Hand-over note after the visit to a regional distribution utility.

They are renewing small transformer stations on 24 kV cable rings. They want a sealed, gas-insulated ring main unit with two switched ring cables and one circuit-breaker feeder to the transformer. Each must close, open and earth its cable. They need 1,200 a year.

- Ratings: 24 kV, 50 Hz, 630 A ring, 200 A feeder, 20 kA for 1 s, 50 kA peak, 125 kV impulse, to IEC 62271.
- Room: at most 1,350 wide, 850 deep and 1,300 mm high over everything. The floor has M12 anchors in a rectangle of 1,140 by 656 mm.
- Mass: at most 360 kg, for the station's hand crane.
- Cables: single-core, 40 to 47 mm thick, from below, with EN 50181 type C connectors (M16). Connector centres at least 550 mm above the floor. The station's earth lead has M10 lugs.
- There is no auxiliary supply. The feeder must still trip on a fault, and the ring must show voltage and fault passage.
- One person operates it with at most 200 N. Contact speed must not depend on that person. 1,000 operations.
- A cable bay may open only when its cable is earthed, and nothing may be closed onto an open bay. Every operating point takes a padlock. No live part can be touched.
- An internal fault must vent away from the operator.
- A further unit may be coupled on the left later, without opening the gas space.
- Indoors, -5 to 40 °C. Any insulating gas is allowed, but no topping up in 30 years.

Factory cost aim: 6,000 euros. We are a switchgear and sheet-metal shop. Press dies for cabinet-sized parts can't be paid back at this volume.

**Design reasoning**

## What the network does to the box

At 630 A the ring path needs about 200 mm² of copper. Its narrowest plain section is 24 by 8 = 192 mm², or 3.3 A/mm². A fault of 20 kA for 1 s puts 104 A/mm² in it. Starting hot, that adds 104² × 2.4×10⁻⁵ / 3.45×10⁻³ ≈ 75 K.

Gas filled to 0.2 bar over the air gains pressure when hot, so I size the tank for 0.5 bar. On a wall of 1,164 by 780 mm that is 45 kN, so the tank is a structure as well as a seal.

## Fitting 24 kV into 850 mm of depth

One shaft per function runs front to back, with three phases behind each other at a pitch of 80 mm. The operator stands at the shaft's end, so no bevel drive is needed.

| Choice | Taken | Alternative, and why it loses |
|---|---|---|
| Gas | SF6 | Dry air at this pressure needs about 2.5 times the clearance. Two phase gaps grow from 40 to 100 mm and two wall gaps from 36 to 90 mm: 730 + 228 = 958 mm deep, over the 850 |
| Tank | One for all functions | Three tanks need 12 more bushings at their joints |
| Walls | 3 mm, the folded shell 4 mm, with channels and stays | Plain front and back walls need 10 mm for 137 MPa. That adds 93 kg and saves some 19 kg of channels and stays: about 367 kg by estimate, which leaves nothing of the 360 |
| Switching | One rotor with three positions | A separate earthing switch adds a sealed shaft and an interlock per function |
| Breaker | Arc spun by a coil, in the same gas | Vacuum contacts must be pressed shut against 50 kA, and three bottles must be bought. A tulip grips its pin sideways |
| Drive | Spring past dead centre | A direct lever makes contact speed depend on the hand |

## A thin tank that stays flat

Twenty-eight channels stiffen the walls, and eight stays tie back to front. On the 3 mm back, the field with the greatest span is 354 by 240 mm. With clamped edges it bends at 0.45 × 0.05 × 240² / 3² ≈ 145 MPa, under the 210 MPa yield of 304. The floor's middle field, 368 by 305 mm, is worse: at 3 mm it would bend at 0.38 × 0.05 × 305² / 3² ≈ 196 MPa, before the lugs welded on it are counted. That margin is thin for a vessel under pressure, where a factor of about 1.5 is usual. So the folded shell is 4 mm thick: 196 × 3² / 4² ≈ 110 MPa, for some 13 kg more. Its roof lies 1 mm higher than a 3 mm one would, as the earth contacts end only 1 mm under it. The right end has no room for channels beside the conductors, so it is 5 mm thick.

A 160 mm bursting disc in the floor opens at 2 bar into a duct under the tank. Fifty-four slots in the rear panel, about 470 cm², let the gas out behind. Silicone sponge seals the duct from the cable bays.

## One spring strut for two sockets

Each function has an earth socket and a main socket, joined by one strut. Turning either socket moves that end of the strut. The strut pins start 105.2 mm apart and pass dead centre at 87.0 mm in the ring switches. Their spring, about 55 N/mm and preloaded by 15 mm, reaches 55 × 33.2 ≈ 1,830 N. The breaker's reaches 1,920 N. Even at the full pin radius that is 1,920 × 0.03 = 58 N m, or 192 N at 300 mm on the lever.

A socket turns 135°. For the first 90° its pin runs free in a slot while the contacts stand still. Then the spring throws a disc through 45°. A beam adds the two discs' throws and turns the shaft 45° for each. A rocker lets only one socket leave its open place, and hydraulic buffers brake the shaft.

## Tripping with nothing but fault current

Three current transformers power the relay. It releases a magnet-held striker of 80 N, where the latch asks about 60 N. A torsion spring then opens the poles. Turning the socket back recharges and relatches it.

The pins travel 112 mm from closed to earthed. At the open position, 67 mm up, they stand 40 mm from the arc runner. The pots have a 64 mm bore and 9 mm walls. At an estimated 25 bar from the arc, these bear 2.5 × 32 / 9 ≈ 9 MPa.

Screens cast into the bushings feed the voltage lamps. Clip-on sensors feed the fault indicators.

## Covers that ask the earth switch first

The earth disc turns a finger that stands 1 mm over a ledge in the cable cover until the cable is earthed. With the cover off, a sprung pawl hooks into the main socket's disc. Both locks are plain levers on shafts. Each socket has a flap with a padlock hasp, and so has the trip button.

## What each piece is made of

| Family | Material | Process, and what it asks |
|---|---|---|
| Cabinet | DC01, powder-coated; galvanised DX51D for rails, brackets and inner frame | Laser and brake, no dies; inside bend radius equals thickness |
| Tank | Stainless 304 | Laser, brake, laser-welded; most studs stand on thin, wide feet, which keep their welds out of the wall |
| Bars and links | Copper ETP | Sawn or bent round-edged bar; no square edges in the gas |
| Blades, cable and bus contacts | Copper ETP, silvered | Blanked flat |
| Switch housings | Flame-retardant polycarbonate | Moulded as two like halves, with draft |
| Bushings, rotors, pole block | Epoxy | Cast round their metal |
| Combs, barriers, pole cranks | G10 laminate | Routed, then varnished against arced gas |
| Discs, beams, cranks | 42CrMo4 | Laser or fine-blanked; fits reamed or ground |
| Rockers | 42CrMo4 | Investment-cast, two levers on one boss |
| Drive shafts | Stainless 420 | Turned, hardened, seal land ground |

The cost aim decides the bend-only cabinet, the breaker in the common gas and one mechanism used for both ring switches.

Bought: relay, indicators, transformers, sensors, gauge, bursting disc, fill valve, buffers, striker, key lock, bearings, seals and fasteners.

## Closing the tank last

1. Weld the tank with its studs and stays, leaving the back open.
2. Fit bushings, bursting disc, shafts and seals.
3. Hang in the switches and breaker, built on the bench; bolt links, droppers and busbars; fit the dryer.
4. Weld on the back, then the washers over the stays' ends. Leak-test with the gauge's pipe plugged.
5. Fit earth bars, mechanisms, shelf and front plates.
6. Add sensors, frame and side cover, then wiring, decks and gauge. Fill the tank, then add fascia and hood.
7. Hang the covers.

## Check against the brief

| Target | Verdict |
|---|---|
| Three functions: close, open, earth | Met at the ring switches, whose shafts have three places 45° apart. Not yet assured at the breaker, which may stall on its way to earth until its strut spring is stronger |
| 630 A, -5 to 40 °C | To be tested; contacts are estimated at 71 K of the 75 K rise allowed |
| 200 A feeder, 20 kA, 50 kA, 125 kV, IEC 62271 | To be tested; sized by hand sums |
| 1,350 × 850 × 1,300 mm | Met: about 1,220 × 730 × 1,150 |
| Anchors 1,140 × 656 mm | Met: 14 mm holes at just these distances |
| 360 kg | Met on an estimate of 293 kg; to be weighed |
| Type C, 550 mm up | Met: nine cones at 640 mm |
| Cables 40 to 47 mm; M10 earth lugs | Met at the cleats, which take 36 to 52 mm, and at the earth bar, with 11 mm holes. Met at the floor grommets, whose 38 mm lips stretch to 47; lips of 42 mm would leave a gap of 1 mm round a 40 mm cable |
| No supply; trip and indication | Met in layout; trip to be tested |
| 200 N, speed independent of the hand | Force met with the present springs: under 192 N before friction, about 125 N expected. Speed is set by the springs alone and must be tested, but it is missed at the breaker: its spring gives an estimated 19 N m where earthing asks 17, and a little more friction could stall it. A stronger strut spring must be worked out within the 200 N and the 20 J that a buffer takes |
| 1,000 operations | To be tested; the ring springs see 860 MPa and suit under 10,000 strokes |
| Bay interlocks | Met: each cover's top strip is riveted to it, so that neither comes off alone. A strip held by screws could stay behind and hold the pawl out |
| Padlock at every operating point | Met at the six sockets and at the trip button, each under a flap with a hasp. The relay's striker still trips while the button is locked |
| No live part touched | Met with screened connectors fitted: all else live lies in the earthed tank or behind the coupling's plugs |
| Fault vents away from operator | Met in layout; to be tested |
| Coupling on the left | Met on this unit's side: three plugged sockets, but of no standard form. The coupling piece, and a unit with sockets in its right end, aren't in the model yet and must be drawn |
| 30 years without topping up | To be tested; three shafts rely on lip seals, whose leakage must first be worked out, with that of the O-rings and the disc's gasket |
| 1,200 a year without large dies | Dies: met, as the cabinet is only cut and bent. The rate isn't shown: the hours per unit must be set against the shop's capacity |
| 6,000 euros | Not costed, which must be done before release; the bent cabinet, the common gas and the shared ring mechanism serve it |

Weak spots still open: SF6 is a strong greenhouse gas, and about 2 kg must be recovered at the end of life. The buyer must be asked whether the law still allows it in new units. The open breaker pins come close to the gas's strength at impulse, with 10.3 of 10.7 kV/mm: pins or shields must be reshaped for more margin. The flat walls will bulge for good when the disc bursts; whether their seams hold at 2 bar has to be calculated. The 8 mm rear slots and the spare 5.5 mm holes in the side panels fall short of IP3X, though no live part lies behind them. The holes need plugs, and the slots a guard that still lets the gas out.

The model that follows has none of these changes yet, nor the breaker's stronger strut spring. I won't release it until they are in.

design.py (build123d, millimetres) builds the pieces and their assembly, and ends with product, the parts list, where each made piece names the folder of its shop programs. Its other words: bodies: what moves as one, the first standing still; joins: how the copies of a body hold; joints: a tree, each at 0 in the pose drawn; stops: copies that meet at the end of a range; loops: pins that close a linkage; followers: pushed along until they touch; springs: their two ends; order: each copy with the way it comes from, and how far; show: about six seconds of the product at work; stands: false if it is held, hung or bolted down; mounted: what a wall, door or bench holds; yearly: how many are made in a year; spec: the ratings, loads, sizes and flows of such a product; tools: tool points with their payload; harnesses: wires and cables with their ends, holds and runs, cut to length; fills: oil, gas, sand, potting or vacuum in a vessel, not drawn. Part 1 of 7:

FILE: design.py
"""Gas-insulated ring main unit, 24 kV 630 A: ring switch, feeder breaker, ring switch. 

x runs from the left side panel, y from the front of the posts, z from the floor.
Pieces that face the operator are built with their own z toward him; their angles count anticlockwise as he sees them."""

from contextlib import contextmanager
from math import acos, atan2, cos, degrees, dist, hypot, radians, sin, sqrt, tan

from build123d import *


# ---------------------------------------------------------------- cabinet
WIDTH, DEPTH, HEIGHT = 1180, 660, 1146
DECK_Z, FASCIA_Y, SHOULDER_Z = 790, 265, 1043
HOOD_TOP_Y, HOOD_FOOT_Y = 370, 422
SHEET, SKIN, HEAVY = 2, 1.5, 3
UNDER_DECK = DECK_Z - SKIN
SEAMS = (370, WIDTH - 370)
CLEAR, WASHER_T = {3: 3.2, 4: 4.5, 5: 5.5, 6: 6.6, 8: 9}, 2
CLINCH_HOLE = {4: 5.4, 6: 8.7}
RIVET_HOLE, DRAFT, DEEP_DRAFT = 4.2, 0.6, 1
BARE_PLAY, COATED_PLAY = 0.4, 0.6  # of a journal in a laser-cut hole; powder takes 0.16
SLOPE = tan(radians(DRAFT))

RAIL_HIGH, RAIL_FOOT = 43, 65
RAIL_SCREW_Z, RAIL_SCREW_END, RAIL_SCREW_OFF = 29, 12.5, 14
RAIL_SCREWS = [(x, RAIL_SCREW_Z) for x in (RAIL_SCREW_END, *(s + k * RAIL_SCREW_OFF for s in SEAMS for k in (-1, 1)), WIDTH - RAIL_SCREW_END)]
RAIL_RIVETS = [(x, 22) for at in (40, 195, 517) for x in (at, WIDTH - at)]
ANCHORS = [(20, -46), (WIDTH - 20, -46)]
HAND_HOLES, HAND_HOLE, HAND_HOLE_SCREWS = [(100, 128), (WIDTH - 100, 128)], (120, 116), [(0, -70), (0, 70)]
KERB_HIGH, EARTH_ENTRY = 70, (WIDTH - 40, 270)
CORNER_POST, MIDDLE_POST, POST_TAB = 56, 80, 34
POST_SCREWS = [(28, 24), (28, 392), (28, 748)]
FLOOR_RIVETS = [(72, 10), (390, 10)]
BULKHEAD_RIVETS = [(333, 142), (333, 242)]
TANK_SCREWS = [(417, 1024), (594, 1024), (355.5, 298)]
FASCIA_POST_SCREW, FASCIA_POST_RIVETS = (286, 858), [(313, 1108), (306, 1082)]
SPARE_HOLES = [(300, 1132), (334, 851), (486, 1026), (622, 1026)]
SIDE_GROMMETS, SIDE_GROMMET = [(355, 1078), (388, 1060)], (40, 22)
BAYS = [(CORNER_POST, SEAMS[0] - MIDDLE_POST / 2), (SEAMS[0] + MIDDLE_POST / 2, SEAMS[1] - MIDDLE_POST / 2), (SEAMS[1] + MIDDLE_POST / 2, WIDTH - CORNER_POST)]
PARTITION_OFF, PARTITION_RIVET_OFF = 6, 19
PARTITION_FRONT_Z, PARTITION_REAR_Z = (90, 400, 710), (50, 130)
DECK_SCREW_END, DECK_SCREW_OFF, DECK_SCREW_Y = 24, 20, (18, 228)
DECK_SCREW_X = (DECK_SCREW_END, *(s + k * DECK_SCREW_OFF for s in SEAMS for k in (-1, 1)), WIDTH - DECK_SCREW_END)
LIP_Z, SHELF_Y = 732, 205
SHELF_TABS = [(40, 260), (420, 690), (830, 1050)]
SHELF_STUDS = [(x, 768) for a, b in SHELF_TABS for x in (a + 20, b - 20)]
HOOD_SCREWS = [(x, 298) for x in (15, 358, 768, WIDTH - 18)]
HOOD_STUDS = [(x, 438) for x in (120, WIDTH / 2, WIDTH - 120)]

# ---------------------------------------------------------------- cable covers
COVER_DEEP, COVER_Z0, COVER_Z1, COVER_EDGE, COVER_GAP = 38, 52, 766, 24, 3
RING_COVER, FEEDER_COVER = SEAMS[0] - COVER_GAP / 2 - COVER_EDGE, SEAMS[1] - SEAMS[0] - COVER_GAP
COVER_X = (COVER_EDGE + RING_COVER / 2, WIDTH / 2, WIDTH - COVER_EDGE - RING_COVER / 2)
RING_BOLT, FEEDER_BOLT, COVER_BOLT_Z = 154, 192, 776
STRIP_RIVET_IN, STRIP_RIVET_Y = 68, -22
HOOK_Z, HOOK_ANGLE, HOOK_REACH, HOOK_HIGH = (170, 620), 30, 12, 28
HOOK_PLAY, COVER_BOLT_HOLE = (1.4, 2), 7.4  # across and up, before the powder coat
COVER_LIFT, BOLT_OUT = 600, 11 * 360
KEEPER_OFF, KEEPER_WIDE, KEEPER_DEEP = -11, 28, 42
GRIP_WIDE, GRIP_Z, GRIP_SCREWS = 290, 546, [(-135, -34), (0, -34), (135, -34)]

# ---------------------------------------------------------------- fascia
FASCIA_X = [(0, 375), (377, 812), (814, WIDTH)]
FASCIA_Z0, FASCIA_Z1 = DECK_Z + SKIN, HEIGHT - SKIN
BOX_X, BOX_Z, BOX_Y = (641, 813), (793, 1076), 155
BOX_SCREWS = [(630, 813), (630, 1045)]
FASCIA_SCREWS = [(12.5, 889), (12.5, 1049)]
SILL_SCREWS = [(x, 799) for x in (89, 196, 303, 484, 591, 879, 986, 1093)]
LAMP_BOXES, LAMP_BOX, LAMP_SCREW = [(117, 1106), (631, 1106), (908, 1106)], (68, 36), 64
FAULT_BOXES, FAULT_CASE = [(237, 1105), (1028, 1105)], (91.6, 44.6)
RELAY, RELAY_FACE, RELAY_CASE = (466, 1075), (174, 136), (160, 120)
RESET, BUTTON, BUTTON_CAP, BUTTON_FLAP = (569, 1064), (588, 1024), (20, 28), (588, 1028.5)
GAUGE, GAUGE_D = (1125, 1108), 60
LABEL, LABEL_X, LABEL_Z, LABEL_RIVET = (132, 41), (170, 515, 960), 830, 59
RATING_PLATE, RATING_SIZE, RATING_RIVET = (130, 1006), (121, 62), [(-54, 4), (54, 4)]
NOTICE, KEY_LABEL = (929, 1036), (777, 945)
KEY_LOCK, BOX_KNOB, BOX_CAPS = (789, 920), (788, 1015), [(664, 996), (664, 897)]
MOTOR_CAP, FLAG_CAP, FASCIA_STAY = (-76, -6), (-29, 170), (33, -57)  # from the main socket
FLAP_BOLT, FLAP_BOLT_SCREW, FLAP_BOLT_STROKE = (-18, -25), (-52, -25), 9
DIAL_D, DIAL_T, DIAL_RIVETS = 91, 2, [(0, -25), (0, 15)]
DIAL_TICKS = (90, 180)
DIAL_KEY, DIAL_KEY_SIZE = (0, 28), (16, 5)
FLAP_PIN, FLAP_PIN_SEAT, FLAP_OPEN, PADLOCK = (14.5, 6.5), 1.98, 95, (-25, 16)

# ---------------------------------------------------------------- side cover
SIDE_COVER_Y, SIDE_COVER_Z, SIDE_COVER_OUT, SIDE_COVER_CUT = (332, 642), (320, 570), 35, 53
SIDE_COVER_FOOT, DRILLING_SIGN = 16, (470, 813)
LOWER_BRACKETS, LOWER_BRACKET_STUDS = (395, 606), [(19, -55), (-17, -55)]
UPPER_BRACKET, UPPER_BRACKET_STUDS = (292, 372, 541, 609), [(308, 556), (308, 593)]

# ---------------------------------------------------------------- tank and conductors
TANK_X, TANK_Y, TANK_Z = (8, WIDTH - 8), (345, 656), (260, 1041)
WALL, THIN_WALL, END_WALL = 4, 3, 5  # the folded shell; back, left end and channels; right end
INSIDE_Y, BACK_Y = TANK_Y[0] + WALL, TANK_Y[1] - THIN_WALL
COLLAR, STUD_COLLAR, WELD_FOOT = TANK_X[0] - SHEET, 16, (32, 1.5)
FRAME_Y, FRAME_Z, LID_Z = TANK_Y[0] - COLLAR, TANK_Z[0] - COLLAR, TANK_Z[1] + COLLAR
SHAFT_X, SHAFT_Z, SHAFT_COLLAR, THROW = (170, 565, 960), 916, -7.1, 45
PHASE, MID_Y = 80, 501
PHASE_Y = (MID_Y - PHASE, MID_Y, MID_Y + PHASE)
PARTITIONS, PARTITION_TIP, FLUTE_D = (-PHASE / 2, PHASE / 2), 1.4, 6
CONTACT_T, CONTACT_W, CONTACT_R, CONTACT_NOSE, LUG_DROP, DROPPER_OFF = 8, 26, 84, 90, 122, 150
BLADE, BLADE_LEAD, BLADE_NIP, PROP_NIP, BLADE_FLOAT, BLADE_BOLT = (184, 20, 5), 1.5, 1, 0.8, 0.4, 28.1
VANE_X, VANE_T, BAFFLE_X, BAFFLE_DEEP = 11, 4, 17, 16
HOUSING_R, HOUSING_HALF, HOUSING_WALL, ROTOR_D, ROTOR_FLATS, ROTOR_HALF = 100, 121.5, 3, 44, 36, 137
ROTOR_SOCKET, SHAFT_FLATS = (27, 26), 14
HOUSING_EAR, EARTH_EYE, HOUSING_SCREW = 82, (36, 110), 107
BOSS_LONG, BOSS_THREAD = MID_Y - HOUSING_HALF - INSIDE_Y, 20
HOUSING_ROD, EARTH_ROD, ROD_SEAT, SPACER_D = 270, 200, 17, 12
BUSHING_PITCH, BUSHING_Z, BUSHING_HOLE, BUSHING_FLANGE = 90, 640, 54, 12
BUSHING_X = (SHAFT_X[0], SHAFT_X[1] + BUSHING_PITCH, SHAFT_X[2])
CABLE_X = [x + k * BUSHING_PITCH for x in BUSHING_X for k in (-1, 0, 1)]
CONE_FOOT, CONE_LONG, SCREEN_TAP = 102, 90, 24  # 15 of the collar stay free for the connector's cuff
CLAMP_T, CLAMP_DRAW, CLAMP_STUDS = 4, 0.4, [(x, z) for x in (-127, -45, 45, 127) for z in (-46, 46)]
LINK_W, LINK_T, LINK_EDGE, LINK_BEND, LINK_EDGE_BEND, LINK_KNEE = 25, 12, 4, 25, 65, 68
LINK_RISE = SHAFT_Z - LUG_DROP - BUSHING_Z
STEM_Y = PHASE_Y[0] - CONTACT_T / 2 - LINK_T
BAR_W, BAR_T, BAR_EDGE, BUSBAR_Z, RISER_Z, TONGUE_X = 30, 10, 3, 385, 500, 128
DROPPER_X = (SHAFT_X[0] + DROPPER_OFF, SHAFT_X[2] + DROPPER_OFF)
BUSBAR_COMB_X, DROPPER_COMB_Z, DROPPER_LUG, LUG_HOLES = (250, 730, 990), (555, 822), -95, [(-14, 52), (14, 52)]
COMB_T, COMB_LUG_T, COMB_SEAT, COMB_START = 8, 6, BUSBAR_Z - BAR_W / 2 - TANK_Z[0] - WALL, 36
DROPPER_SLOTS = [y - CONTACT_T / 2 - BAR_T / 2 - INSIDE_Y for y in PHASE_Y]
COMB_END, COMB_BOLTS = DROPPER_SLOTS[-1] + 25, [(4, y + PHASE / 2) for y in DROPPER_SLOTS[:2]]
UPPER_LUG, UPPER_LUG_HOLES, CONTACT_SHOULDER = (-94, -40), [(-84, 11), (-50, 11)], (86, 95.8, 35)
BARRIER_COMB_X, BARRIER_X, BARRIER_Z, BARRIER_T, BARRIERS = (440, 545), (425, 570), 360, 3, [k * PHASE for k in (-1.5, -0.5, 0.5, 1.5)]
EXTENSION_Y = MID_Y - CONTACT_T / 2 - BAR_T
EXTENSIONS = [(EXTENSION_Y + k * PHASE, BUSBAR_Z if k else RISER_Z) for k in (-1, 0, 1)]
EXTENSION_PLATE = [(EXTENSION_Y + side * y, z) for side in (1, -1) for y, z in [(137, 335), (137, 420), (43, 564)][::side]]
EXTENSION_STUDS = [(EXTENSION_Y + y, z) for y, z in ((-123, 349), (0, 349), (123, 349), (-72, 452), (72, 452), (0, 552))]
PLUG_HEAD, PLUG_SQUEEZE = 30, 1
STIFFENER, UPRIGHT_X, UPRIGHT_Z, CROSS_Z = (40, 20), (385, WIDTH - 385 + THIN_WALL - END_WALL), sum(TANK_Z) / 2, (510, 780)
SWITCH_RIB_Z, END_RIB_Z, SHORT_RIB_X, ROOF_RIB_X, SHORT_STAY_X = (725, 860), (570, 725, 860), 537, 693, 675
PANEL_EDGES = (TANK_X[0] + THIN_WALL, *(x + side * STIFFENER[0] / 2 for x in UPRIGHT_X for side in (-1, 1)), TANK_X[1] - END_WALL)
CROSS_X, CROSS_LONG = zip(*(((a + b) / 2, b - a - 1) for a, b in zip(PANEL_EDGES[::2], PANEL_EDGES[1::2])))
SHORT_RIB = (SHORT_RIB_X, PANEL_EDGES[3] - 0.5)
STAY_Z, STAY_W, STAY_T, STAY_TENON = (CROSS_Z[0], SWITCH_RIB_Z[1]), 25, 10, 18
STAY_PLAY, STAY_END_PLAY, STAY_TIP, STAY_WASHER = 3, 2, 4, 46
BURST, BURST_D, BURST_RIM, BURST_CIRCLE, BURST_DOME = (900, MID_Y), 160, 176, 214, 16
FOOT_FLANGE, VENT, VENT_PITCH, VENT_COUNT, VENT_Z = 38, (110, 8), (130, 20), (6, 9), 60
SPONGE_T, DUCT_SEAL_W, SKIRT_Z = 8, 28, TANK_Z[0] - 12
FILL_PORT, GAUGE_PORT_Y, DRYER = (470, 900), 369, (643, BACK_Y - 120)
DRYER_STUDS = [(-62, 0), (62, 0)]
LIFTING_X, LEVER_CLIPS, CLIP_STUD, CLIP_RISE = (200, WIDTH - 200), [(470, 606), (640, 606)], (0, 27), 17.5
EARTH_BAR_Z, EARTH_BAR_T, EARTH_STUD_X, EARTH_END_X, EARTH_END = 300, 5, (60, 170, 280, 545, 655, 765, 850, 960, 1070), 1120, 95
EARTH_BLOCK, EARTH_SPIGOT, SPIGOT_OFF, STRAP_X, STRAP_T = (48, 32, 22), 20, 24, 400, COLLAR
COLLECTOR_Y = PHASE_Y[0] - CONTACT_T / 2 - EARTH_BLOCK[1] / 2
EARTH_SPIGOTS = [(x + EARTH_EYE[0] + SPIGOT_OFF, COLLECTOR_Y) for x in SHAFT_X]
CABLE_Y, CLEAT_Z, CLEAT, CLEAT_BOLT, CABLE_BRACKET = 133, 195, (86, 64, 40), 34, 276
CABLE_D, THIN_CABLE_D, CABLE_HOLE, EARTH_LEAD_D, EARTH_HOLE = 44, 40, 60, 16, 32
CABLE_BRACKET_RIVETS = [(x, z) for x in (-122, 122) for z in (-13, 13)]
CT_Y, CT_FOOT, CT_SCREW, CT_STUDS = (299, 271, 299), 58, 18, [(-60, 555), (60, 555)]
SENSOR_Y, SENSOR_TOP, CT_TOP = 280, 52, 60

# ---------------------------------------------------------------- wiring
WIRE_HOLES, TIE_OFF, BAY_TIE_Z, RISER_TIE_Z, MOUNT_HIGH = [(90, 300), (440, 300), (880, 300)], (40, 52, 40), 730, (875, 1015), 5
LID_TIE_X, LID_TIE_Y = (165, 530, 955), 372
RELAY_LOOP, LUG_T, BOND_Y = (436, 364, 1068), 0.8, 298
EARTH_STUDS = {"left": [(150, 1045), (175, 1045)], "feeder": [(665, 1051), (690, 1051)]}  # for the lamps' return and the fascia's bond
EARTH_STUDS["right"] = [(x + SHAFT_X[2] - SHAFT_X[0], z) for x, z in EARTH_STUDS["left"]]
BOND_STUDS = [(studs[1][0], BOND_Y) for studs in EARTH_STUDS.values()]
LAMP_DEEP, FAULT_DEEP, RELAY_DEEP, RESET_DEEP = 35, 45, 55, 30
RELAY_SOCKETS, TERMINAL_PITCH, TERMINAL_HIGH = {"current": (-26, 10), "control": (40, 10)}, 5, 5

# ---------------------------------------------------------------- breaker poles
POLE_X, CHAMBER_Z, POT_D, POT_BORE, POT_HIGH, POT_FLOOR = 485, 430, 82, 64, 131, 8
POT_FLANGE, EAR_T, LID_T, LID_BOSS, LID_SPIGOT = (100, 22), 12, 10, 16, 6
CHAMBER_EARS = [(60, 20), (60, POT_HIGH - POT_FLANGE[1] / 2)]
LID_BOLTS = [(x, side * y) for x in (-40, 40) for y in (PHASE / 2, 112) for side in (-1, 1)]
PIN_D, PIN_LONG, PIN_CLOSED_Z, CROSSBAR, ARC_TIP = 18, 170, 464, (30, 22), (4, 8)
FINGERS, FINGER_LONG, FINGER_BORE, FINGER_D, SLIT, GARTER = 12, 37, 18.8, 23.6, 0.8, 3
FIXED_TOP, FIXED_END, FIXED_NECK, FIXED_THREAD = 41, -26, 28, 20  # heights from the pot's floor
ARCING_TUBE, ARCING_WALL, ARCING_SEAT, ARCING_ROOT, ARCING_TOP = (34, 30), 1, 29.4, 12, 48
RUNNER, RUNNER_SEAT, RUNNER_Z = (48, 20), 43, (46, 48.5, 53)
SHIELD, SHIELD_LONG, SHIELD_SEAT = (48, 20), 24.2, (26, 7)
EXHAUST_CAP, EXHAUST_DEEP, EXHAUST_THREAD, PORT_D, PORT_Z, PORT_ANGLES = (36, 20), 17, 13, 6, 13.5, (-45, 0, 45, 135, 180, 225)
SHIM, PIN_HOLE, PIN_BARRIER = (22, 16.1, 1.2), 17, (80, 50)
COIL_D, COIL_BORE, COIL_RING_BORE, COIL_EDGE, COIL_Z, COLLAR_Z, CORE, CORE_TOP = 56, 40, 50, 2.5, (9, 36), (4, 6), (40, 36), 43
PAD_OFF, PAD_T, SLIDER_OFF, SLIDER_D, SLIDER_THREAD, SLIDER_ROOT, GUIDE_RING = 36, 8, -40, 34, 27, 15, (20, 12)
SLIDER_SEAT_Z = CHAMBER_Z + POT_HIGH + LID_BOSS
SLIDER_Z = SLIDER_SEAT_Z + CHAMBER_Z - BUSBAR_Z
POLE_CRANK, POLE_CRANK_ANGLE, POLE_CRANK_T, POLE_ROD_T = 90, 100, 12, 6

# ---------------------------------------------------------------- mechanisms
SOCKET_OFF, MAIN_Z, EARTH_Z = 155, 891, 1019
BREAKER_MAIN, BREAKER_EARTH = (758, 859), (747, 1022)
PLATE_T, DISC_T, PLAY = 3, 5, 0.5
REAR_PLATE_Y, LOCK_LINK_Y, BEAM_Y, THROW_Y, HAND_Y, FRONT_PLATE_Y = 339, 331.5, 325, 319.5, 314, 278.5  # rear faces
CARRIER_Y, BREAKER_HAND_Y, BREAKER_CHEEK_Y, BREAKER_PLATE_Y = 255.5, 250, 209, 168.5
STRUT_Y, BREAKER_STRUT_Y, DOG_Y = 294, 227, HAND_Y + DISC_T
CHEEK_Y = STRUT_Y - 5.2
WIND, DISC_R, HAND_R, STRUT_R, OUTPUT_R, LOCK_R = 90, 48, 41, 30, 52, 32
HUB_SWING = WIND + THROW
STRUT_ANGLE, OUTPUT_ANGLE, LOCK_ANGLE, STOP_ANGLES = 152, 270 + THROW / 2, 180 + THROW / 2, (-30, 210)
HUB_D, HUB_FLATS, JOURNAL_D, SOCKET_D, SOCKET_DEEP, PILLAR_D, STOP_HOLE = 20, 16, 16, 24, 20, 12, 6.1
BIT, BIT_SHANK, BIT_TAIL, SOCKET_ANGLE, SOCKET_PLAY = (18, 8), 45, 30, 110, 70
LEVER_D, LEVER_BORE, LEVER_NECK, LEVER_LONG = 25, 19, 110, 320
PIVOT, STOUT_PIVOT = (PILLAR_D, 10, 8, 1), (18, 14, 10, 1.2)  # body, journal, groove and thickness of the E-clip
ARBOR_D, ARBOR_SEAT, ROLLER_D, ROLLER_HIGH, LATCH_MARGIN = 44, (28, 24), 13, 10, 0.7
CATCH_ARM_Y, KEY_HEAD, KEY_BODY, SHUTTER_Y = HAND_Y - ROLLER_HIGH, 19.5, 20, 162.5
BEAM_BOW, SPRING_SEAT, ROCKER_ARM, NOSE_R, NOTCH = 46, 11, 48, 6, 5
BREAKER_APEX_RISE, RESET_NOSE, SHAFT_RELIEF = 16, (36, 40), 27
LOCK_SHAFT_Z, LOCK_ARM, LOCK_ARM_ANGLE, LOCK_FINGER, LOCK_SWING, LOCK_WIDE = 745, 30, -24, 45, 48, 17
LOCK_SHAFT_D, LEVER_SEAT = 10, (8, 6)
LEVER_HOLE = [size + 0.1 for size in LEVER_SEAT]  # broached; 0.07 of play is left after plating
PAWL_OFF, PAWL_SWING, PAWL_NOTCH, PAWL_SHAFT_D, PAWL_SEAT, FEELER, FEELER_Y = 40, 10, (6, 8), 16, (12, 10), 34, -20
BEARING_FACE, SEAL_LAND, CRANK_SEAT, NUT_THREAD, END_JOURNAL = 23, 26, (18, 13), 14, 10
KEY_FINGER, KEY_FINGER_ANGLE, KEY_FINGER_WIDE = 41, 117, 12
POST_R, POST_ANGLES, POST_HEAD, POST_FOOT, POST_NECK = 52, (60, 90), 22, 20, 8
SLEEVE_D, SLEEVE_FLANGE, SLEEVE_Y = 22, (28, 7), REAR_PLATE_Y - PLATE_T - 1.7
DOG_R, ROCKER_STEM, ROCKER_BOSS, CHEEK_SEAT, CHEEK_PIN = (56, 64), 12, 20, (28, 24.2), 8
CATCH_R, CATCH_ANGLE, SPRING_PEG_ANGLE, LATCH_LONG, LATCH_TAIL, LATCH_SLOT = 40, 185, 265, 30, 96, 24
TRIP_PIVOT, TRIP_PILLAR, STRIKER_Z, BUTTON_STROKE, STRIKER_STROKE = (615, 968), (630, 1005), 1000, 7, 2.6
STRIKER_X, STRIKER_LONG, RESET_PIVOT, BUTTON_DEEP = 560, 40, (536, 970), 12
BUTTON_STEM = PLATE_T + BUTTON_STROKE + BUTTON_DEEP
BUFFER_D, BUFFER_LONG, BUFFER_STROKE, BUFFER_BLOCK, BUFFER_BORE, PLUNGER_LONG = 12, 52, 8, 20, 46, 25
BUFFER_NOSE, BUFFER_POST, CAM_R, CAM_LIFT, CAM_FLANK, CAM_CREST = 80, 95, 48, 7.5, 38, 3  # radii from the shaft
TAPPET_PIVOT, TAPPET_LONG = (61, 36), 6  # along and across a buffer's axis
BUFFERS = {"end": (270 - THROW / 2, -1), "open": (270 + THROW / 2, 1)}  # each one's axis, and the side of its tappet's pivot
STRIKER_SCREWS = [(STRIKER_X + side * 12, STRIKER_Z) for side in (-1, 1)]

RIGHT, LEFT, BACK, FRONT, UP, DOWN = (1, 0, 0), (-1, 0, 0), (0, 1, 0), (0, -1, 0), (0, 0, 1), (0, 0, -1)
CUT = Mode.SUBTRACT


# ================================================================ plane geometry
def polar(r, angle, about=(0, 0)):
    return (about[0] + r * cos(radians(angle)), about[1] + r * sin(radians(angle)))


def heading(a, b):
    return degrees(atan2(b[1] - a[1], b[0] - a[0]))


def swung(p, angle, about=(0, 0)):
    return polar(dist(p, about), heading(about, p) + angle, about)


def shifted(points, by):
    return [(p[0] + by[0], p[1] + by[1]) for p in points]


def corner_angle(a, b, opposite):
    """The angle between the sides a and b of a triangle."""
    return degrees(acos((a * a + b * b - opposite * opposite) / (2 * a * b)))


def widened(corners, by):
    """An anticlockwise polygon with its sides moved outward."""
    ways = [heading(a, b) for a, b in zip(corners, corners[1:] + corners[:1])]
    bends = [(after - before) % 360 for before, after in zip(ways[-1:] + ways, ways)]
    return [polar(by / cos(radians(bend / 2)), way - bend / 2 - 90, p) for p, way, bend in zip(corners, ways, bends)]


def centre_of(a, b, c):
    """The centre of the circle through three points."""
    (bx, by), (cx, cy) = shifted([b, c], (-a[0], -a[1]))
    twice, bb, cc = 2 * (bx * cy - by * cx), bx * bx + by * by, cx * cx + cy * cy
    return (a[0] + (cy * bb - by * cc) / twice, a[1] + (bx * cc - cx * bb) / twice)


class Linkage:
    """The pins of one mechanism, as (x, z). A beam on the main and earth discs adds their throws and turns the shaft by THROW for each.
    rise: how far above the beam's middle the drive link is pinned."""

    def __init__(self, shaft_x, main, earth, lock_x, rise=0):
        self.shaft, self.main, self.earth = (shaft_x, SHAFT_Z), main, earth
        self.span, self.tilt = dist(main, earth), heading(main, earth) - 90
        self.earth_hand, self.earth_throw = self.tilt + 180 - HUB_SWING, self.tilt + 180 - THROW
        self.strut = polar(STRUT_R, STRUT_ANGLE + self.tilt, main), polar(STRUT_R, STRUT_ANGLE + self.earth_hand, earth)
        self.spring = dist(*self.strut) - 2 * SPRING_SEAT
        lower = [polar(OUTPUT_R, OUTPUT_ANGLE + self.tilt - a, main) for a in (0, 0, THROW)]
        upper = [polar(OUTPUT_R, OUTPUT_ANGLE + self.earth_throw + a, earth) for a in (0, THROW, THROW)]
        self.beam = lower[0], upper[0]
        self.apex_along = dist(*self.beam) / 2 + rise
        apexes = [polar(BEAM_BOW, heading(a, b) + 90, polar(self.apex_along, heading(a, b), a)) for a, b in zip(lower, upper)]
        self.apex, self.closed_apex = apexes[0], apexes[-1]
        self.crank = centre_of(*(swung(p, -k * THROW, self.shaft) for k, p in enumerate(apexes)))
        self.stops = [polar(DISC_R, STOP_ANGLES[0] + self.tilt, main), polar(DISC_R, STOP_ANGLES[1] + self.tilt + 180, earth)]
        self.rocker = self.at(ROCKER_ARM, self.span / 2)
        self.buffers = [polar(BUFFER_POST, angle, self.shaft) for angle, _ in BUFFERS.values()]
        self.tappets = shifted([swung((TAPPET_PIVOT[0], side * TAPPET_PIVOT[1]), angle) for angle, side in BUFFERS.values()], self.shaft)
        self.lock_shaft = (lock_x, LOCK_SHAFT_Z)
        self.pawl = (main[1] - LOCK_SHAFT_Z - PAWL_OFF * sin(radians(self.tilt))) / cos(radians(self.tilt))
        self.pawl_shaft = self.at(-PAWL_OFF, -self.pawl)
        self.lock_link = polar(LOCK_R, LOCK_ANGLE + self.earth_throw, earth), polar(LOCK_ARM, LOCK_ARM_ANGLE, self.lock_shaft)

    def at(self, across, up):
        return swung((self.main[0] + across, self.main[1] + up), self.tilt, self.main)

    def local(self, *points):
        return shifted(points, (-self.main[0], -self.main[1]))


RING, RIGHT_RING = (Linkage(x, (x + SOCKET_OFF, MAIN_Z), (x + SOCKET_OFF, EARTH_Z), x + SOCKET_OFF - 16) for x in SHAFT_X[::2])
BREAKER = Linkage(SHAFT_X[1], BREAKER_MAIN, BREAKER_EARTH, 752, BREAKER_APEX_RISE)
FUNCTIONS = {"left": RING, "feeder": BREAKER, "right": RIGHT_RING}
RING_PILLARS, RING_STUDS = [(-125, 110)], [(-SOCKET_OFF, -58), (-170, 125), (40, -58), (-10, 64)]
BREAKER_STUDS = [(-193, -40), (-100, -40), (-95, 160), (-12, 82)]
BREAKER_PILLAR = (660, 985)

# The trip latch, about the breaker's main socket.
CATCH, SPRING_PEG = polar(CATCH_R, CATCH_ANGLE), polar(CATCH_R, SPRING_PEG_ANGLE)
ANCHOR, CARRIER_POST = (polar(POST_R, angle) for angle in POST_ANGLES)
LATCH_PIVOT, LATCH_ANGLE = polar(LATCH_LONG, CATCH_ANGLE + 90, CATCH), CATCH_ANGLE - 90
LATCH_PEG, LATCH_STOP, TRIP_PEG = polar(16, LATCH_TAIL), (-14, 0), (14, -16)
LATCH_ARM, LATCH_FACE = 40, LATCH_LONG + ROLLER_D / 2 + LATCH_MARGIN
TRIP_TOE = BREAKER.at(*swung(polar(11, LATCH_ANGLE + LATCH_TAIL - 90, polar(LATCH_ARM, LATCH_ANGLE + LATCH_TAIL, LATCH_PIVOT)), -THROW))
KEY_FREE = heading(KEY_LOCK, BREAKER_MAIN) - 90

# The cover pawls: their rear faces, and the slots by which they pass shelf and deck, as (x, y).
PAWL_Y = {name: (BREAKER_HAND_Y if m is BREAKER else HAND_Y) - PLAY for name, m in FUNCTIONS.items()}
PAWL_SLOTS, PAWL_SLOT = {name: (m.pawl_shaft[0] - 14, PAWL_Y[name] - DISC_T / 2) for name, m in FUNCTIONS.items()}, (36, DISC_T + 3)

# A buffer's tappet, about its pivot with x along the buffer: nose and heel at rest, and its swing on a lobe's crest.
BUFFER_Y = HAND_Y - DISC_T / 2
BUFFER_RISE, BLOCK_LONG = (REAR_PLATE_Y - PLATE_T - y for y in (BUFFER_Y, FRONT_PLATE_Y))
TAPPET_NOSE, TAPPET_HEEL, LOBE_CENTRE = ((r - TAPPET_PIVOT[0], -TAPPET_PIVOT[1]) for r in (CAM_R + NOSE_R, CAM_R + NOSE_R + TAPPET_LONG, CAM_R + CAM_LIFT - CAM_CREST))
TAPPET_SWING = heading((0, 0), LOBE_CENTRE) - heading((0, 0), TAPPET_NOSE) + corner_angle(hypot(*TAPPET_NOSE), hypot(*LOBE_CENTRE), NOSE_R + CAM_CREST)
PLUNGER_TIP = {role: TAPPET_PIVOT[0] + swung(TAPPET_HEEL, TAPPET_SWING * (role == "end"))[0] + NOSE_R for role in BUFFERS}  # from the shaft, when earthed

# The breaker's pins hang on two rods from the cranks of its shaft.
POLE_CRANK_PIN, POLE_CRANK_CLOSED = (polar(POLE_CRANK, POLE_CRANK_ANGLE + a, BREAKER.shaft) for a in (0, 2 * THROW))
CROSSBAR_CLOSED_Z = PIN_CLOSED_Z + PIN_LONG + CROSSBAR[1] / 2
POLE_ROD = dist(POLE_CRANK_CLOSED, (POLE_X, CROSSBAR_CLOSED_Z))
CROSSBAR_Z = POLE_CRANK_PIN[1] - sqrt(POLE_ROD**2 - (POLE_CRANK_PIN[0] - POLE_X) ** 2)

# The side cover's outline, as (y, z), and the studs under its two feet.
SIDE_COVER = [(SIDE_COVER_Y[0], SIDE_COVER_Z[0]), (SIDE_COVER_Y[1], SIDE_COVER_Z[0]), (SIDE_COVER_Y[1], SIDE_COVER_Z[1] - SIDE_COVER_CUT),
              (SIDE_COVER_Y[1] - SIDE_COVER_CUT, SIDE_COVER_Z[1]), (SIDE_COVER_Y[0] + SIDE_COVER_CUT, SIDE_COVER_Z[1]), (SIDE_COVER_Y[0], SIDE_COVER_Z[1] - SIDE_COVER_CUT)]
SIDE_COVER_STUDS = [polar(SIDE_COVER_FOOT, heading(a, b) - 90, polar(dist(a, b) / 2, heading(a, b), a)) for a, b in (SIDE_COVER[2:4], SIDE_COVER[4:6])]


# ================================================================ sketches and features
def at_x(x):
    """The plane of (y, z), facing right."""
    return Plane.YZ.offset(x)


def at_y(y):
    """The plane of (x, z), facing the operator."""
    return Plane.XZ.offset(-y)


def at_z(z):
    return Plane.XY.offset(z)


def outline(points, radius=0):
    """A polygon with rounded corners; a point's third number is its own radius."""
    with BuildSketch() as sketch:
        Polygon(*[p[:2] for p in points], align=None)
        for p in points:
            if r := (p[2] if len(p) > 2 else radius):
                fillet(sketch.vertices().sort_by_distance((*p[:2], 0))[0], r)
    return sketch.sketch


def rect(x0, x1, y0, y1, radius=0):
    return outline([(x0, y0), (x1, y0), (x1, y1), (x0, y1)], radius)


def windows(points, wide, high, radius=0):
    with BuildSketch() as sketch:
        with Locations(*points):
            RectangleRounded(wide, high, radius) if radius else Rectangle(wide, high)
    return sketch.sketch


def discs(points, d):
    with BuildSketch() as sketch:
        with Locations(*points):
            Circle(d / 2)
    return sketch.sketch


def band(points, wide):
    """A strap with round ends through the points."""
    with BuildSketch() as sketch:
        for a, b in zip(points, points[1:]):
            with Locations(polar(dist(a, b) / 2, heading(a, b), a)):
                SlotCenterToCenter(dist(a, b), wide, rotation=heading(a, b))
    return sketch.sketch


def arc_slot(r, start, sweep, pin, play=0.0):
    """A curved slot about the origin whose ends meet a pin at start and at start + sweep."""
    short = degrees(play / 2 / r)
    with BuildSketch() as sketch:
        with BuildLine(mode=Mode.PRIVATE):
            path = CenterArc((0, 0), r, start + short, sweep - 2 * short)
        SlotArc(path, pin + play)
    return sketch.sketch


def double_d(d, flats):
    with BuildSketch() as sketch:
        Circle(d / 2)
        Rectangle(flats, d, mode=Mode.INTERSECT)
    return sketch.sketch


def hexagon(flats):
    with BuildSketch() as sketch:
        RegularPolygon(flats / 2, 6, major_radius=False)
    return sketch.sketch


def folded(path, t):
    """The section of a sheet bent at an inside radius of t. The path is one face; the metal lies to its left."""
    ways = [heading(a, b) for a, b in zip(path, path[1:])]
    near, far = [], []
    for p, before, after in zip(path, ways[:1] + ways, ways + ways[-1:]):
        bend = (after - before + 180) % 360 - 180
        radii = (0, 0) if not bend else (2 * t, t) if bend > 0 else (t, 2 * t)
        near.append((*p, radii[0]))
        far.append((*polar(t / cos(radians(bend / 2)), before + bend / 2 + 90, p), radii[1]))
    return outline(near + far[::-1])


def pad(sketch, amount, plane=Plane.XY, taper=0, mode=Mode.ADD):
    extrude(plane * sketch, abs(amount), dir=plane.z_dir * (1 if amount > 0 else -1), taper=taper, mode=mode)


def pocket(sketch, amount, plane=Plane.XY, taper=0):
    pad(sketch, amount, plane, taper, CUT)


def drill(points, d, amount, plane=Plane.XY):
    pocket(discs(points, d), amount, plane)


def turned(profile, mode=Mode.ADD):
    """Revolves (radius, z) points about z."""
    revolve(Plane.XZ * outline(profile), Axis.Z, mode=mode)


def stepped(*steps, bore=0, start=0, lead=0):
    """Revolves a shaft of (diameter, z at which it ends) steps; lead chamfers both ends."""
    ends = [start, *(z for _, z in steps)]
    (r0, z0), *between_ends, (r1, z1) = points = [(d / 2, z) for (d, _), pair in zip(steps, zip(ends, ends[1:])) for z in pair]
    if lead:
        points = [(r0 - lead, z0), (r0, z0 + lead), *between_ends, (r1, z1 - lead), (r1 - lead, z1)]
    turned([(bore / 2, z0), *points, (bore / 2, z1)])


def flats(across, z0, z1):
    """Mills two flats on a shaft along z."""
    pocket(windows([(-across, 0), (across, 0)], across, 4 * across), z1 - z0, at_z(z0))


def dome(d, z, high, top_d):
    """A round head with a flat on top."""
    with BuildSketch(Plane.XZ) as section:
        with BuildLine():
            Polyline((d / 2, z), (0, z), (0, high), (top_d / 2, high))
            RadiusArc((top_d / 2, high), (d / 2, z), 0.55 * d)
        make_face()
    revolve(section.sketch, Axis.Z)


def flange(a, b, out, up, t, high):
    """Bends a flange, high over all, on the edge a to b of a sheet's inside face: the sheet runs toward out, the flange toward up."""
    plane = Plane(origin=a, x_dir=out, z_dir=Vector(out).cross(Vector(up)))
    with BuildSketch() as section:
        with BuildLine():
            RadiusArc((0, -t), (2 * t, t), -2 * t)
            Polyline((2 * t, t), (2 * t, high - t), (t, high - t), (t, t))
            RadiusArc((t, t), (0, 0), t)
            Line((0, 0), (0, -t))
        make_face()
    edge = Vector(b) - Vector(a)
    extrude(plane * section.sketch, edge.length, dir=edge.normalized())


def bent_rod(points, d, radius, bore=0):
    with BuildLine() as path:
        FilletPolyline(*points, radius=radius)
    with BuildSketch(Plane(origin=points[0], z_dir=Vector(points[1]) - Vector(points[0]))) as section:
        Circle(d / 2)
        if bore:
            Circle(bore / 2, mode=CUT)
    sweep(section.sketch, path.wire())


def barbs(wide, high, behind):
    """Two catches on the sides of a case that is pushed through a panel."""
    for side in (-1, 1):
        x = side * wide / 2
        pad(outline([(x, -behind), (x + side * 0.8, -behind), (x, -behind - 6)]), high, at_y(high / 2))


def tube(outside, bore, long):
    with BuildPart() as piece:
        stepped((outside, long), bore=bore)
    return piece.part


def other_hand(part):
    with BuildPart() as piece:
        add(part)
        mirror(about=Plane.YZ, mode=Mode.REPLACE)
    return piece.part


def between(points, x0, x1):
    return [p for p in points if x0 < p[0] < x1]


ORIGIN = [(0, 0)]


# ================================================================ frame and panels
def side_panel(extension):
    with BuildPart() as panel:
        top, rear, front = HEIGHT - SHEET, DEPTH - 2 * SHEET, FASCIA_Y + SKIN
        pad(outline([(3, 0), (rear, 0), (rear, SHOULDER_Z), (HOOD_FOOT_Y, SHOULDER_Z, 3), (HOOD_TOP_Y, top, 3), (front, top), (front, UNDER_DECK), (3, UNDER_DECK)]), SHEET, at_x(0))
        flange((SHEET, rear, 0), (SHEET, rear, SHOULDER_Z), BACK, RIGHT, SHEET, 26)
        drill([*POST_SCREWS, FASCIA_POST_SCREW], CLEAR[6], SHEET, at_x(0))
        drill(FLOOR_RIVETS + BULKHEAD_RIVETS + FASCIA_POST_RIVETS, RIVET_HOLE, SHEET, at_x(0))
        drill(TANK_SCREWS + SPARE_HOLES, CLEAR[5], SHEET, at_x(0))
        drill(RAIL_SCREWS[:1], CLEAR[6], SHEET, at_y(DEPTH))
        pocket(windows(SIDE_GROMMETS, SIDE_GROMMET[1], SIDE_GROMMET[0], 10.5), SHEET, at_x(0))
        if extension:
            pocket(outline(widened(EXTENSION_PLATE, 2), 12), SHEET, at_x(0))
            drill(SIDE_COVER_STUDS + UPPER_BRACKET_STUDS + [p for y in LOWER_BRACKETS for p in shifted(LOWER_BRACKET_STUDS, (y, SIDE_COVER_Z[0]))], CLEAR[8], SHEET, at_x(0))
    return panel.part


def make_left_panel():
    return side_panel(True)


def make_right_panel():
    return other_hand(side_panel(False))


def hook_slots(x, wide):
    """The slots on whose lower edges the covers' slanted hooks bear."""
    sink, half = SHEET / tan(radians(HOOK_ANGLE)), (wide + HOOK_PLAY[0]) / 2
    for z in HOOK_Z:
        pocket(rect(x - half, x + half, z - sink, z + HOOK_HIGH + HOOK_PLAY[1]), SHEET, at_y(SHEET))


def make_left_post():
    with BuildPart() as post:
        edge, top = 3 * SHEET, UNDER_DECK - 2 * SHEET
        pad(rect(edge, CORNER_POST, SHEET, top), SHEET, at_y(SHEET))
        flange((edge, SHEET, SHEET), (edge, SHEET, top), LEFT, BACK, SHEET, 45)
        flange((edge + 2, SHEET, top), (CORNER_POST, SHEET, top), UP, BACK, SHEET, POST_TAB)
        drill(POST_SCREWS, CLINCH_HOLE[6], SHEET, at_x(SHEET))
        drill([RAIL_SCREWS[0], (COVER_X[0] - RING_BOLT, COVER_BOLT_Z)], CLINCH_HOLE[6], SHEET, at_y(SHEET))
        drill(RAIL_RIVETS[:1], RIVET_HOLE, SHEET, at_y(SHEET))
        drill([(DECK_SCREW_END, DECK_SCREW_Y[0])], CLINCH_HOLE[6], -SHEET, at_z(UNDER_DECK))
        hook_slots(COVER_EDGE + SHEET / 2, SHEET)
    return post.part


def make_right_post():
    return other_hand(make_left_post())


def make_left_middle_post():
    with BuildPart() as post:
        half, top = MIDDLE_POST / 2 - 2 * SHEET, UNDER_DECK - 2 * SHEET
        pad(rect(-half, half, SHEET, top), SHEET, at_y(SHEET))
        for side in (-1, 1):
            flange((side * half, SHEET, SHEET), (side * half, SHEET, top - 22), (side, 0, 0), BACK, SHEET, 22)
        flange((-half, SHEET, top), (half, SHEET, top), UP, BACK, SHEET, POST_TAB)
        bolts = [(x - SEAMS[0], COVER_BOLT_Z) for x in (COVER_X[0] + RING_BOLT, COVER_X[1] - FEEDER_BOLT)]
        drill([(-RAIL_SCREW_OFF, RAIL_SCREW_Z), (RAIL_SCREW_OFF, RAIL_SCREW_Z), *bolts], CLINCH_HOLE[6], SHEET, at_y(SHEET))
        drill([(side * PARTITION_RIVET_OFF, z) for side in (-1, 1) for z in PARTITION_FRONT_Z], RIVET_HOLE, SHEET, at_y(SHEET))
        drill([(side * DECK_SCREW_OFF, DECK_SCREW_Y[0]) for side in (-1, 1)], CLINCH_HOLE[6], -SHEET, at_z(UNDER_DECK))
        hook_slots(0, COVER_GAP + 2 * SHEET)
    return post.part


def make_right_middle_post():
    return other_hand(make_left_middle_post())


def make_floor_rail():
    with BuildPart() as rail:
        pad(folded([(-RAIL_FOOT, 0), (0, 0), (0, RAIL_HIGH)], HEAVY), WIDTH - 2 * SHEET, at_x(SHEET))
        fillet(rail.edges().filter_by(Axis.Z).group_by(Axis.Y)[0], 6)
        drill(RAIL_SCREWS, CLEAR[6], HEAVY, at_y(0))
        drill(RAIL_RIVETS, RIVET_HOLE, HEAVY, at_y(0))
        drill(ANCHORS, 14, HEAVY)  # M12 floor anchors
        drill([(20, -22), (WIDTH - 20, -22), (500, -36), (WIDTH - 68, -46)], 7, HEAVY)
    return rail.part


def make_floor_plate():
    """The gland plate under the cable bays"""
    with BuildPart() as plate:
        edge, rear = 3 * SHEET, 410
        pad(rect(edge, WIDTH - edge, 2 * SHEET, rear), SHEET)
        pocket(rect(40, WIDTH - 40, TANK_Y[0] + 3, rear + 20, 10), SHEET)
        for x, out in ((edge, LEFT), (WIDTH - edge, RIGHT)):
            flange((x, 50, SHEET), (x, rear, SHEET), out, UP, SHEET, 20)
        for x0, x1 in BAYS:
            flange((x0 + 1, 2 * SHEET, SHEET), (x1 - 1, 2 * SHEET, SHEET), FRONT, UP, SHEET, KERB_HIGH)  # stands behind the cover's lower edge
        drill(FLOOR_RIVETS, RIVET_HOLE, WIDTH, at_x(0))
        drill(RAIL_RIVETS[2:], RIVET_HOLE, SHEET, at_y(SHEET))
        drill([(x, CABLE_Y) for x in CABLE_X], CABLE_HOLE, SHEET)
        drill([EARTH_ENTRY], EARTH_HOLE, SHEET)
        pocket(windows([(x, CABLE_Y) for x in BUSHING_X], 2 * BUSHING_PITCH, SHEET), SHEET)  # no closed steel ring round a single phase
    return plate.part


def tank_feet(y):
    return [(x, y) for x in (80, 420, WIDTH - 420, WIDTH - 80)]


FRONT_FEET, REAR_FEET = tank_feet(TANK_Y[0] + 24), tank_feet(TANK_Y[1] - 22)


def make_bulkhead():
    """Carries the tank's front edge and parts the cable bays from the relief duct"""
    with BuildPart() as wall:
        edge, y, top = 3 * SHEET, TANK_Y[0], FRAME_Z - 2 * SHEET
        pad(outline([(edge, SHEET), (WIDTH - edge, SHEET), (WIDTH - edge, top), (edge, top)]), SHEET, at_y(y))
        for x, out in ((edge, LEFT), (WIDTH - edge, RIGHT)):
            flange((x, y - SHEET, 24), (x, y - SHEET, top), out, FRONT, SHEET, 22)
        flange((14, y, top), (WIDTH - 14, y, top), UP, BACK, SHEET, FOOT_FLANGE)
        drill(BULKHEAD_RIVETS, RIVET_HOLE, WIDTH, at_x(0))
        drill([(x + PARTITION_RIVET_OFF, z) for x in SEAMS for z in PARTITION_REAR_Z], RIVET_HOLE, SHEET, at_y(y))
        drill([p for x in BUSHING_X for p in shifted(CABLE_BRACKET_RIVETS, (x, CLEAT_Z))], RIVET_HOLE, SHEET, at_y(y))
        drill(FRONT_FEET, CLEAR[8], -SHEET, at_z(FRAME_Z))
    return wall.part


def make_duct_seal():
    """Squeezed by a quarter between bulkhead and tank, it keeps the relief duct's gas out of the cable bays. The tank's feet pin it. Silicone sponge"""
    with BuildPart() as seal:
        y = TANK_Y[0] + 2 * WALL
        pad(rect(PANEL_EDGES[0], PANEL_EDGES[-1], y, y + DUCT_SEAL_W), SPONGE_T)
        for x, at in FRONT_FEET:
            pocket(band([(x, at), (x, at + DUCT_SEAL_W)], STUD_COLLAR), SPONGE_T)
    return seal.part


def make_side_seal():
    """Shuts the duct between a tank end's skirt and the side panel"""
    with BuildPart() as seal:
        pad(rect(TANK_Y[0] + 0.5, BACK_Y - 1, SKIRT_Z, SKIRT_Z + SPONGE_T), SPONGE_T, at_x(-SPONGE_T / 2))
    return seal.part


def make_rear_panel():
    """Carries the tank's rear edge; its slots, 470 cm2, let the bursting disc vent away from the operator"""
    with BuildPart() as panel:
        y, top = DEPTH - SHEET, FRAME_Z - 2 * SHEET
        pad(rect(2 * SHEET, WIDTH - 2 * SHEET, 0, top), SHEET, at_y(y))
        flange((14, y - SHEET, top), (WIDTH - 14, y - SHEET, top), UP, FRONT, SHEET, FOOT_FLANGE)
        drill(RAIL_SCREWS, CLEAR[6], SHEET, at_y(y))
        drill(REAR_FEET, CLEAR[8], -SHEET, at_z(FRAME_Z))
        (columns, rows), (across, up) = VENT_COUNT, VENT_PITCH
        pocket(windows([(WIDTH / 2 + across * (i - (columns - 1) / 2), VENT_Z + up * k) for i in range(columns) for k in range(rows)], *VENT, 3), SHEET, at_y(y))
        pocket(windows(HAND_HOLES, *HAND_HOLE, 12), SHEET, at_y(y))
        drill([p for hole in HAND_HOLES for p in shifted(HAND_HOLE_SCREWS, hole)], CLINCH_HOLE[6], SHEET, at_y(y))
    return panel.part


def make_hand_hole_cover():
    """Comes off to reach a rear floor anchor"""
    with BuildPart() as cover:
        pad(windows(ORIGIN, HAND_HOLE[0] + 16, HAND_HOLE[1] + 46, 6), SHEET)
        drill(HAND_HOLE_SCREWS, CLEAR[6], SHEET)
    return cover.part


def make_partition():
    with BuildPart() as wall:
        front, rear, top = SHEET + 2 * SKIN, TANK_Y[0] - SHEET - 2 * SKIN, UNDER_DECK - SHEET
        notch = [(rear, EARTH_BAR_Z - 18), (rear - 8, EARTH_BAR_Z - 18), (rear - 8, EARTH_BAR_Z + 18), (TANK_Y[0] - 2, EARTH_BAR_Z + 18)]
        pad(outline([(front, SHEET), (rear, SHEET), *notch, (TANK_Y[0] - 2, top), (front, top)]), SKIN, at_x(0))
        flange((SKIN, front, 60), (SKIN, front, 740), FRONT, RIGHT, SKIN, 22)
        flange((SKIN, rear, 30), (SKIN, rear, 150), BACK, RIGHT, SKIN, 22)
        x = PARTITION_RIVET_OFF - PARTITION_OFF
        drill([(x, z) for z in PARTITION_FRONT_Z], RIVET_HOLE, SKIN, at_y(SHEET + SKIN))
        drill([(x, z) for z in PARTITION_REAR_Z], RIVET_HOLE, SKIN, at_y(TANK_Y[0] - SHEET))
    return wall.part

def make_mechanism_shelf():
    """The floor of the mechanism room"""
    with BuildPart() as shelf:
        z, front, rear = UNDER_DECK - SHEET, SHELF_Y + 2 * SHEET, FRAME_Y - 2 * SHEET
        pad(rect(3, WIDTH - 3, front, rear), SHEET, at_z(z))
        for x0, x1 in ((3, SEAMS[0]), (SEAMS[0] + 14, SEAMS[1]), (SEAMS[1] + 14, WIDTH - 3)):
            flange((x0, front, z), (x1, front, z), FRONT, DOWN, SHEET, UNDER_DECK - LIP_Z)
        for x0, x1 in SHELF_TABS:
            flange((x0, rear, z), (x1, rear, z), BACK, DOWN, SHEET, 34)
        pawl_shafts = [m.pawl_shaft for m in FUNCTIONS.values()]
        for x, _ in pawl_shafts:
            flange((x - 14, rear, z), (x + 14, rear, z), BACK, DOWN, SHEET, UNDER_DECK - LOCK_SHAFT_Z + 9)
        drill(pawl_shafts, END_JOURNAL + BARE_PLAY, SHEET, at_y(FRAME_Y))
        drill(pawl_shafts, PAWL_SHAFT_D + 1.5, SHEET, at_y(SHELF_Y + SHEET))  # they only pass here, and run in the tab and in the deck's lip
        pocket(windows(PAWL_SLOTS.values(), *PAWL_SLOT, 1), SHEET, at_z(z))
        drill(SHELF_STUDS, CLEAR[8], SHEET, at_y(FRAME_Y))
        drill([m.lock_shaft for m in FUNCTIONS.values()], LOCK_SHAFT_D + BARE_PLAY, SHEET, at_y(SHELF_Y + SHEET))
        drill([(x, DECK_SCREW_Y[1]) for x in DECK_SCREW_X], CLINCH_HOLE[6], SHEET, at_z(z))
        drill(WIRE_HOLES, 20, SHEET, at_z(z))
        pocket(windows([(m.lock_link[1][0] + 3, rear) for m in FUNCTIONS.values()], 26, 32, 3), SHEET, at_z(z))
    return shelf.part


def deck(x0, x1, bay, sill, linkage):
    with BuildPart() as plate:
        lip = (bay[0] + 1, bay[1] - 1)
        front = [(x0, 0), (lip[0] - 2, 0), (lip[0] - 2, 2 * SKIN), (lip[1] + 2, 2 * SKIN), (lip[1] + 2, 0), (x1, 0)]
        pad(outline([*front, (x1, FASCIA_Y), (x0, FASCIA_Y)]), SKIN, at_z(UNDER_DECK))
        flange((lip[0], 2 * SKIN, UNDER_DECK), (lip[1], 2 * SKIN, UNDER_DECK), FRONT, DOWN, SKIN, DECK_Z - LIP_Z)
        flange((sill[0], FASCIA_Y, DECK_Z), (sill[1], FASCIA_Y, DECK_Z), BACK, UP, SKIN, 19)
        drill(between([(x, y) for x in DECK_SCREW_X for y in DECK_SCREW_Y], x0, x1), CLEAR[6], SKIN, at_z(UNDER_DECK))
        drill(between(SILL_SCREWS, x0, x1), CLINCH_HOLE[4], SKIN, at_y(FASCIA_Y + 2 * SKIN))
        drill([linkage.lock_shaft], LEVER_SEAT[0] + COATED_PLAY, SKIN, at_y(SKIN))
        drill([linkage.pawl_shaft], PAWL_SEAT[0] + COATED_PLAY, SKIN, at_y(SKIN))
        if linkage is BREAKER:
            x, y = PAWL_SLOTS["feeder"]
            pocket(windows([(x, FASCIA_Y)], PAWL_SLOT[0], 2 * (FASCIA_Y - y) + PAWL_SLOT[1], 2), SKIN, at_z(UNDER_DECK))
    return plate.part


def make_left_deck():
    return deck(0, SEAMS[0] - 0.25, BAYS[0], (28, SEAMS[0] - 5), RING)


def make_feeder_deck():
    return deck(SEAMS[0] + 0.25, SEAMS[1] - 0.25, BAYS[1], (SEAMS[0] + 14, 615), BREAKER)


def make_right_deck():
    return deck(SEAMS[1] + 0.25, WIDTH, BAYS[2], (SEAMS[1] + 12, WIDTH - 28), RIGHT_RING)


def make_left_fascia_post():
    with BuildPart() as post:
        y = FASCIA_Y + SKIN
        pad(folded([(SHEET, 322), (SHEET, y), (22, y)], SHEET), 310, at_z(812))
        drill(FASCIA_SCREWS, CLINCH_HOLE[6], -SHEET, at_y(y))
        drill([FASCIA_POST_SCREW], CLINCH_HOLE[6], SHEET, at_x(SHEET))
        drill(FASCIA_POST_RIVETS, RIVET_HOLE, SHEET, at_x(SHEET))
    return post.part


def make_right_fascia_post():
    return other_hand(make_left_fascia_post())


def make_hood():
    with BuildPart() as hood:
        foot = LID_Z + SKIN
        pad(folded([(HOOD_FOOT_Y + 30, foot), (HOOD_FOOT_Y, foot), (HOOD_TOP_Y - 1, HEIGHT), (FASCIA_Y + 1, HEIGHT)], SKIN), WIDTH - 5, at_x(2.5))
        drill(HOOD_SCREWS, CLEAR[6], -SKIN, at_z(HEIGHT))
        drill(HOOD_STUDS, CLEAR[8], -SKIN, at_z(foot))
    return hood.part
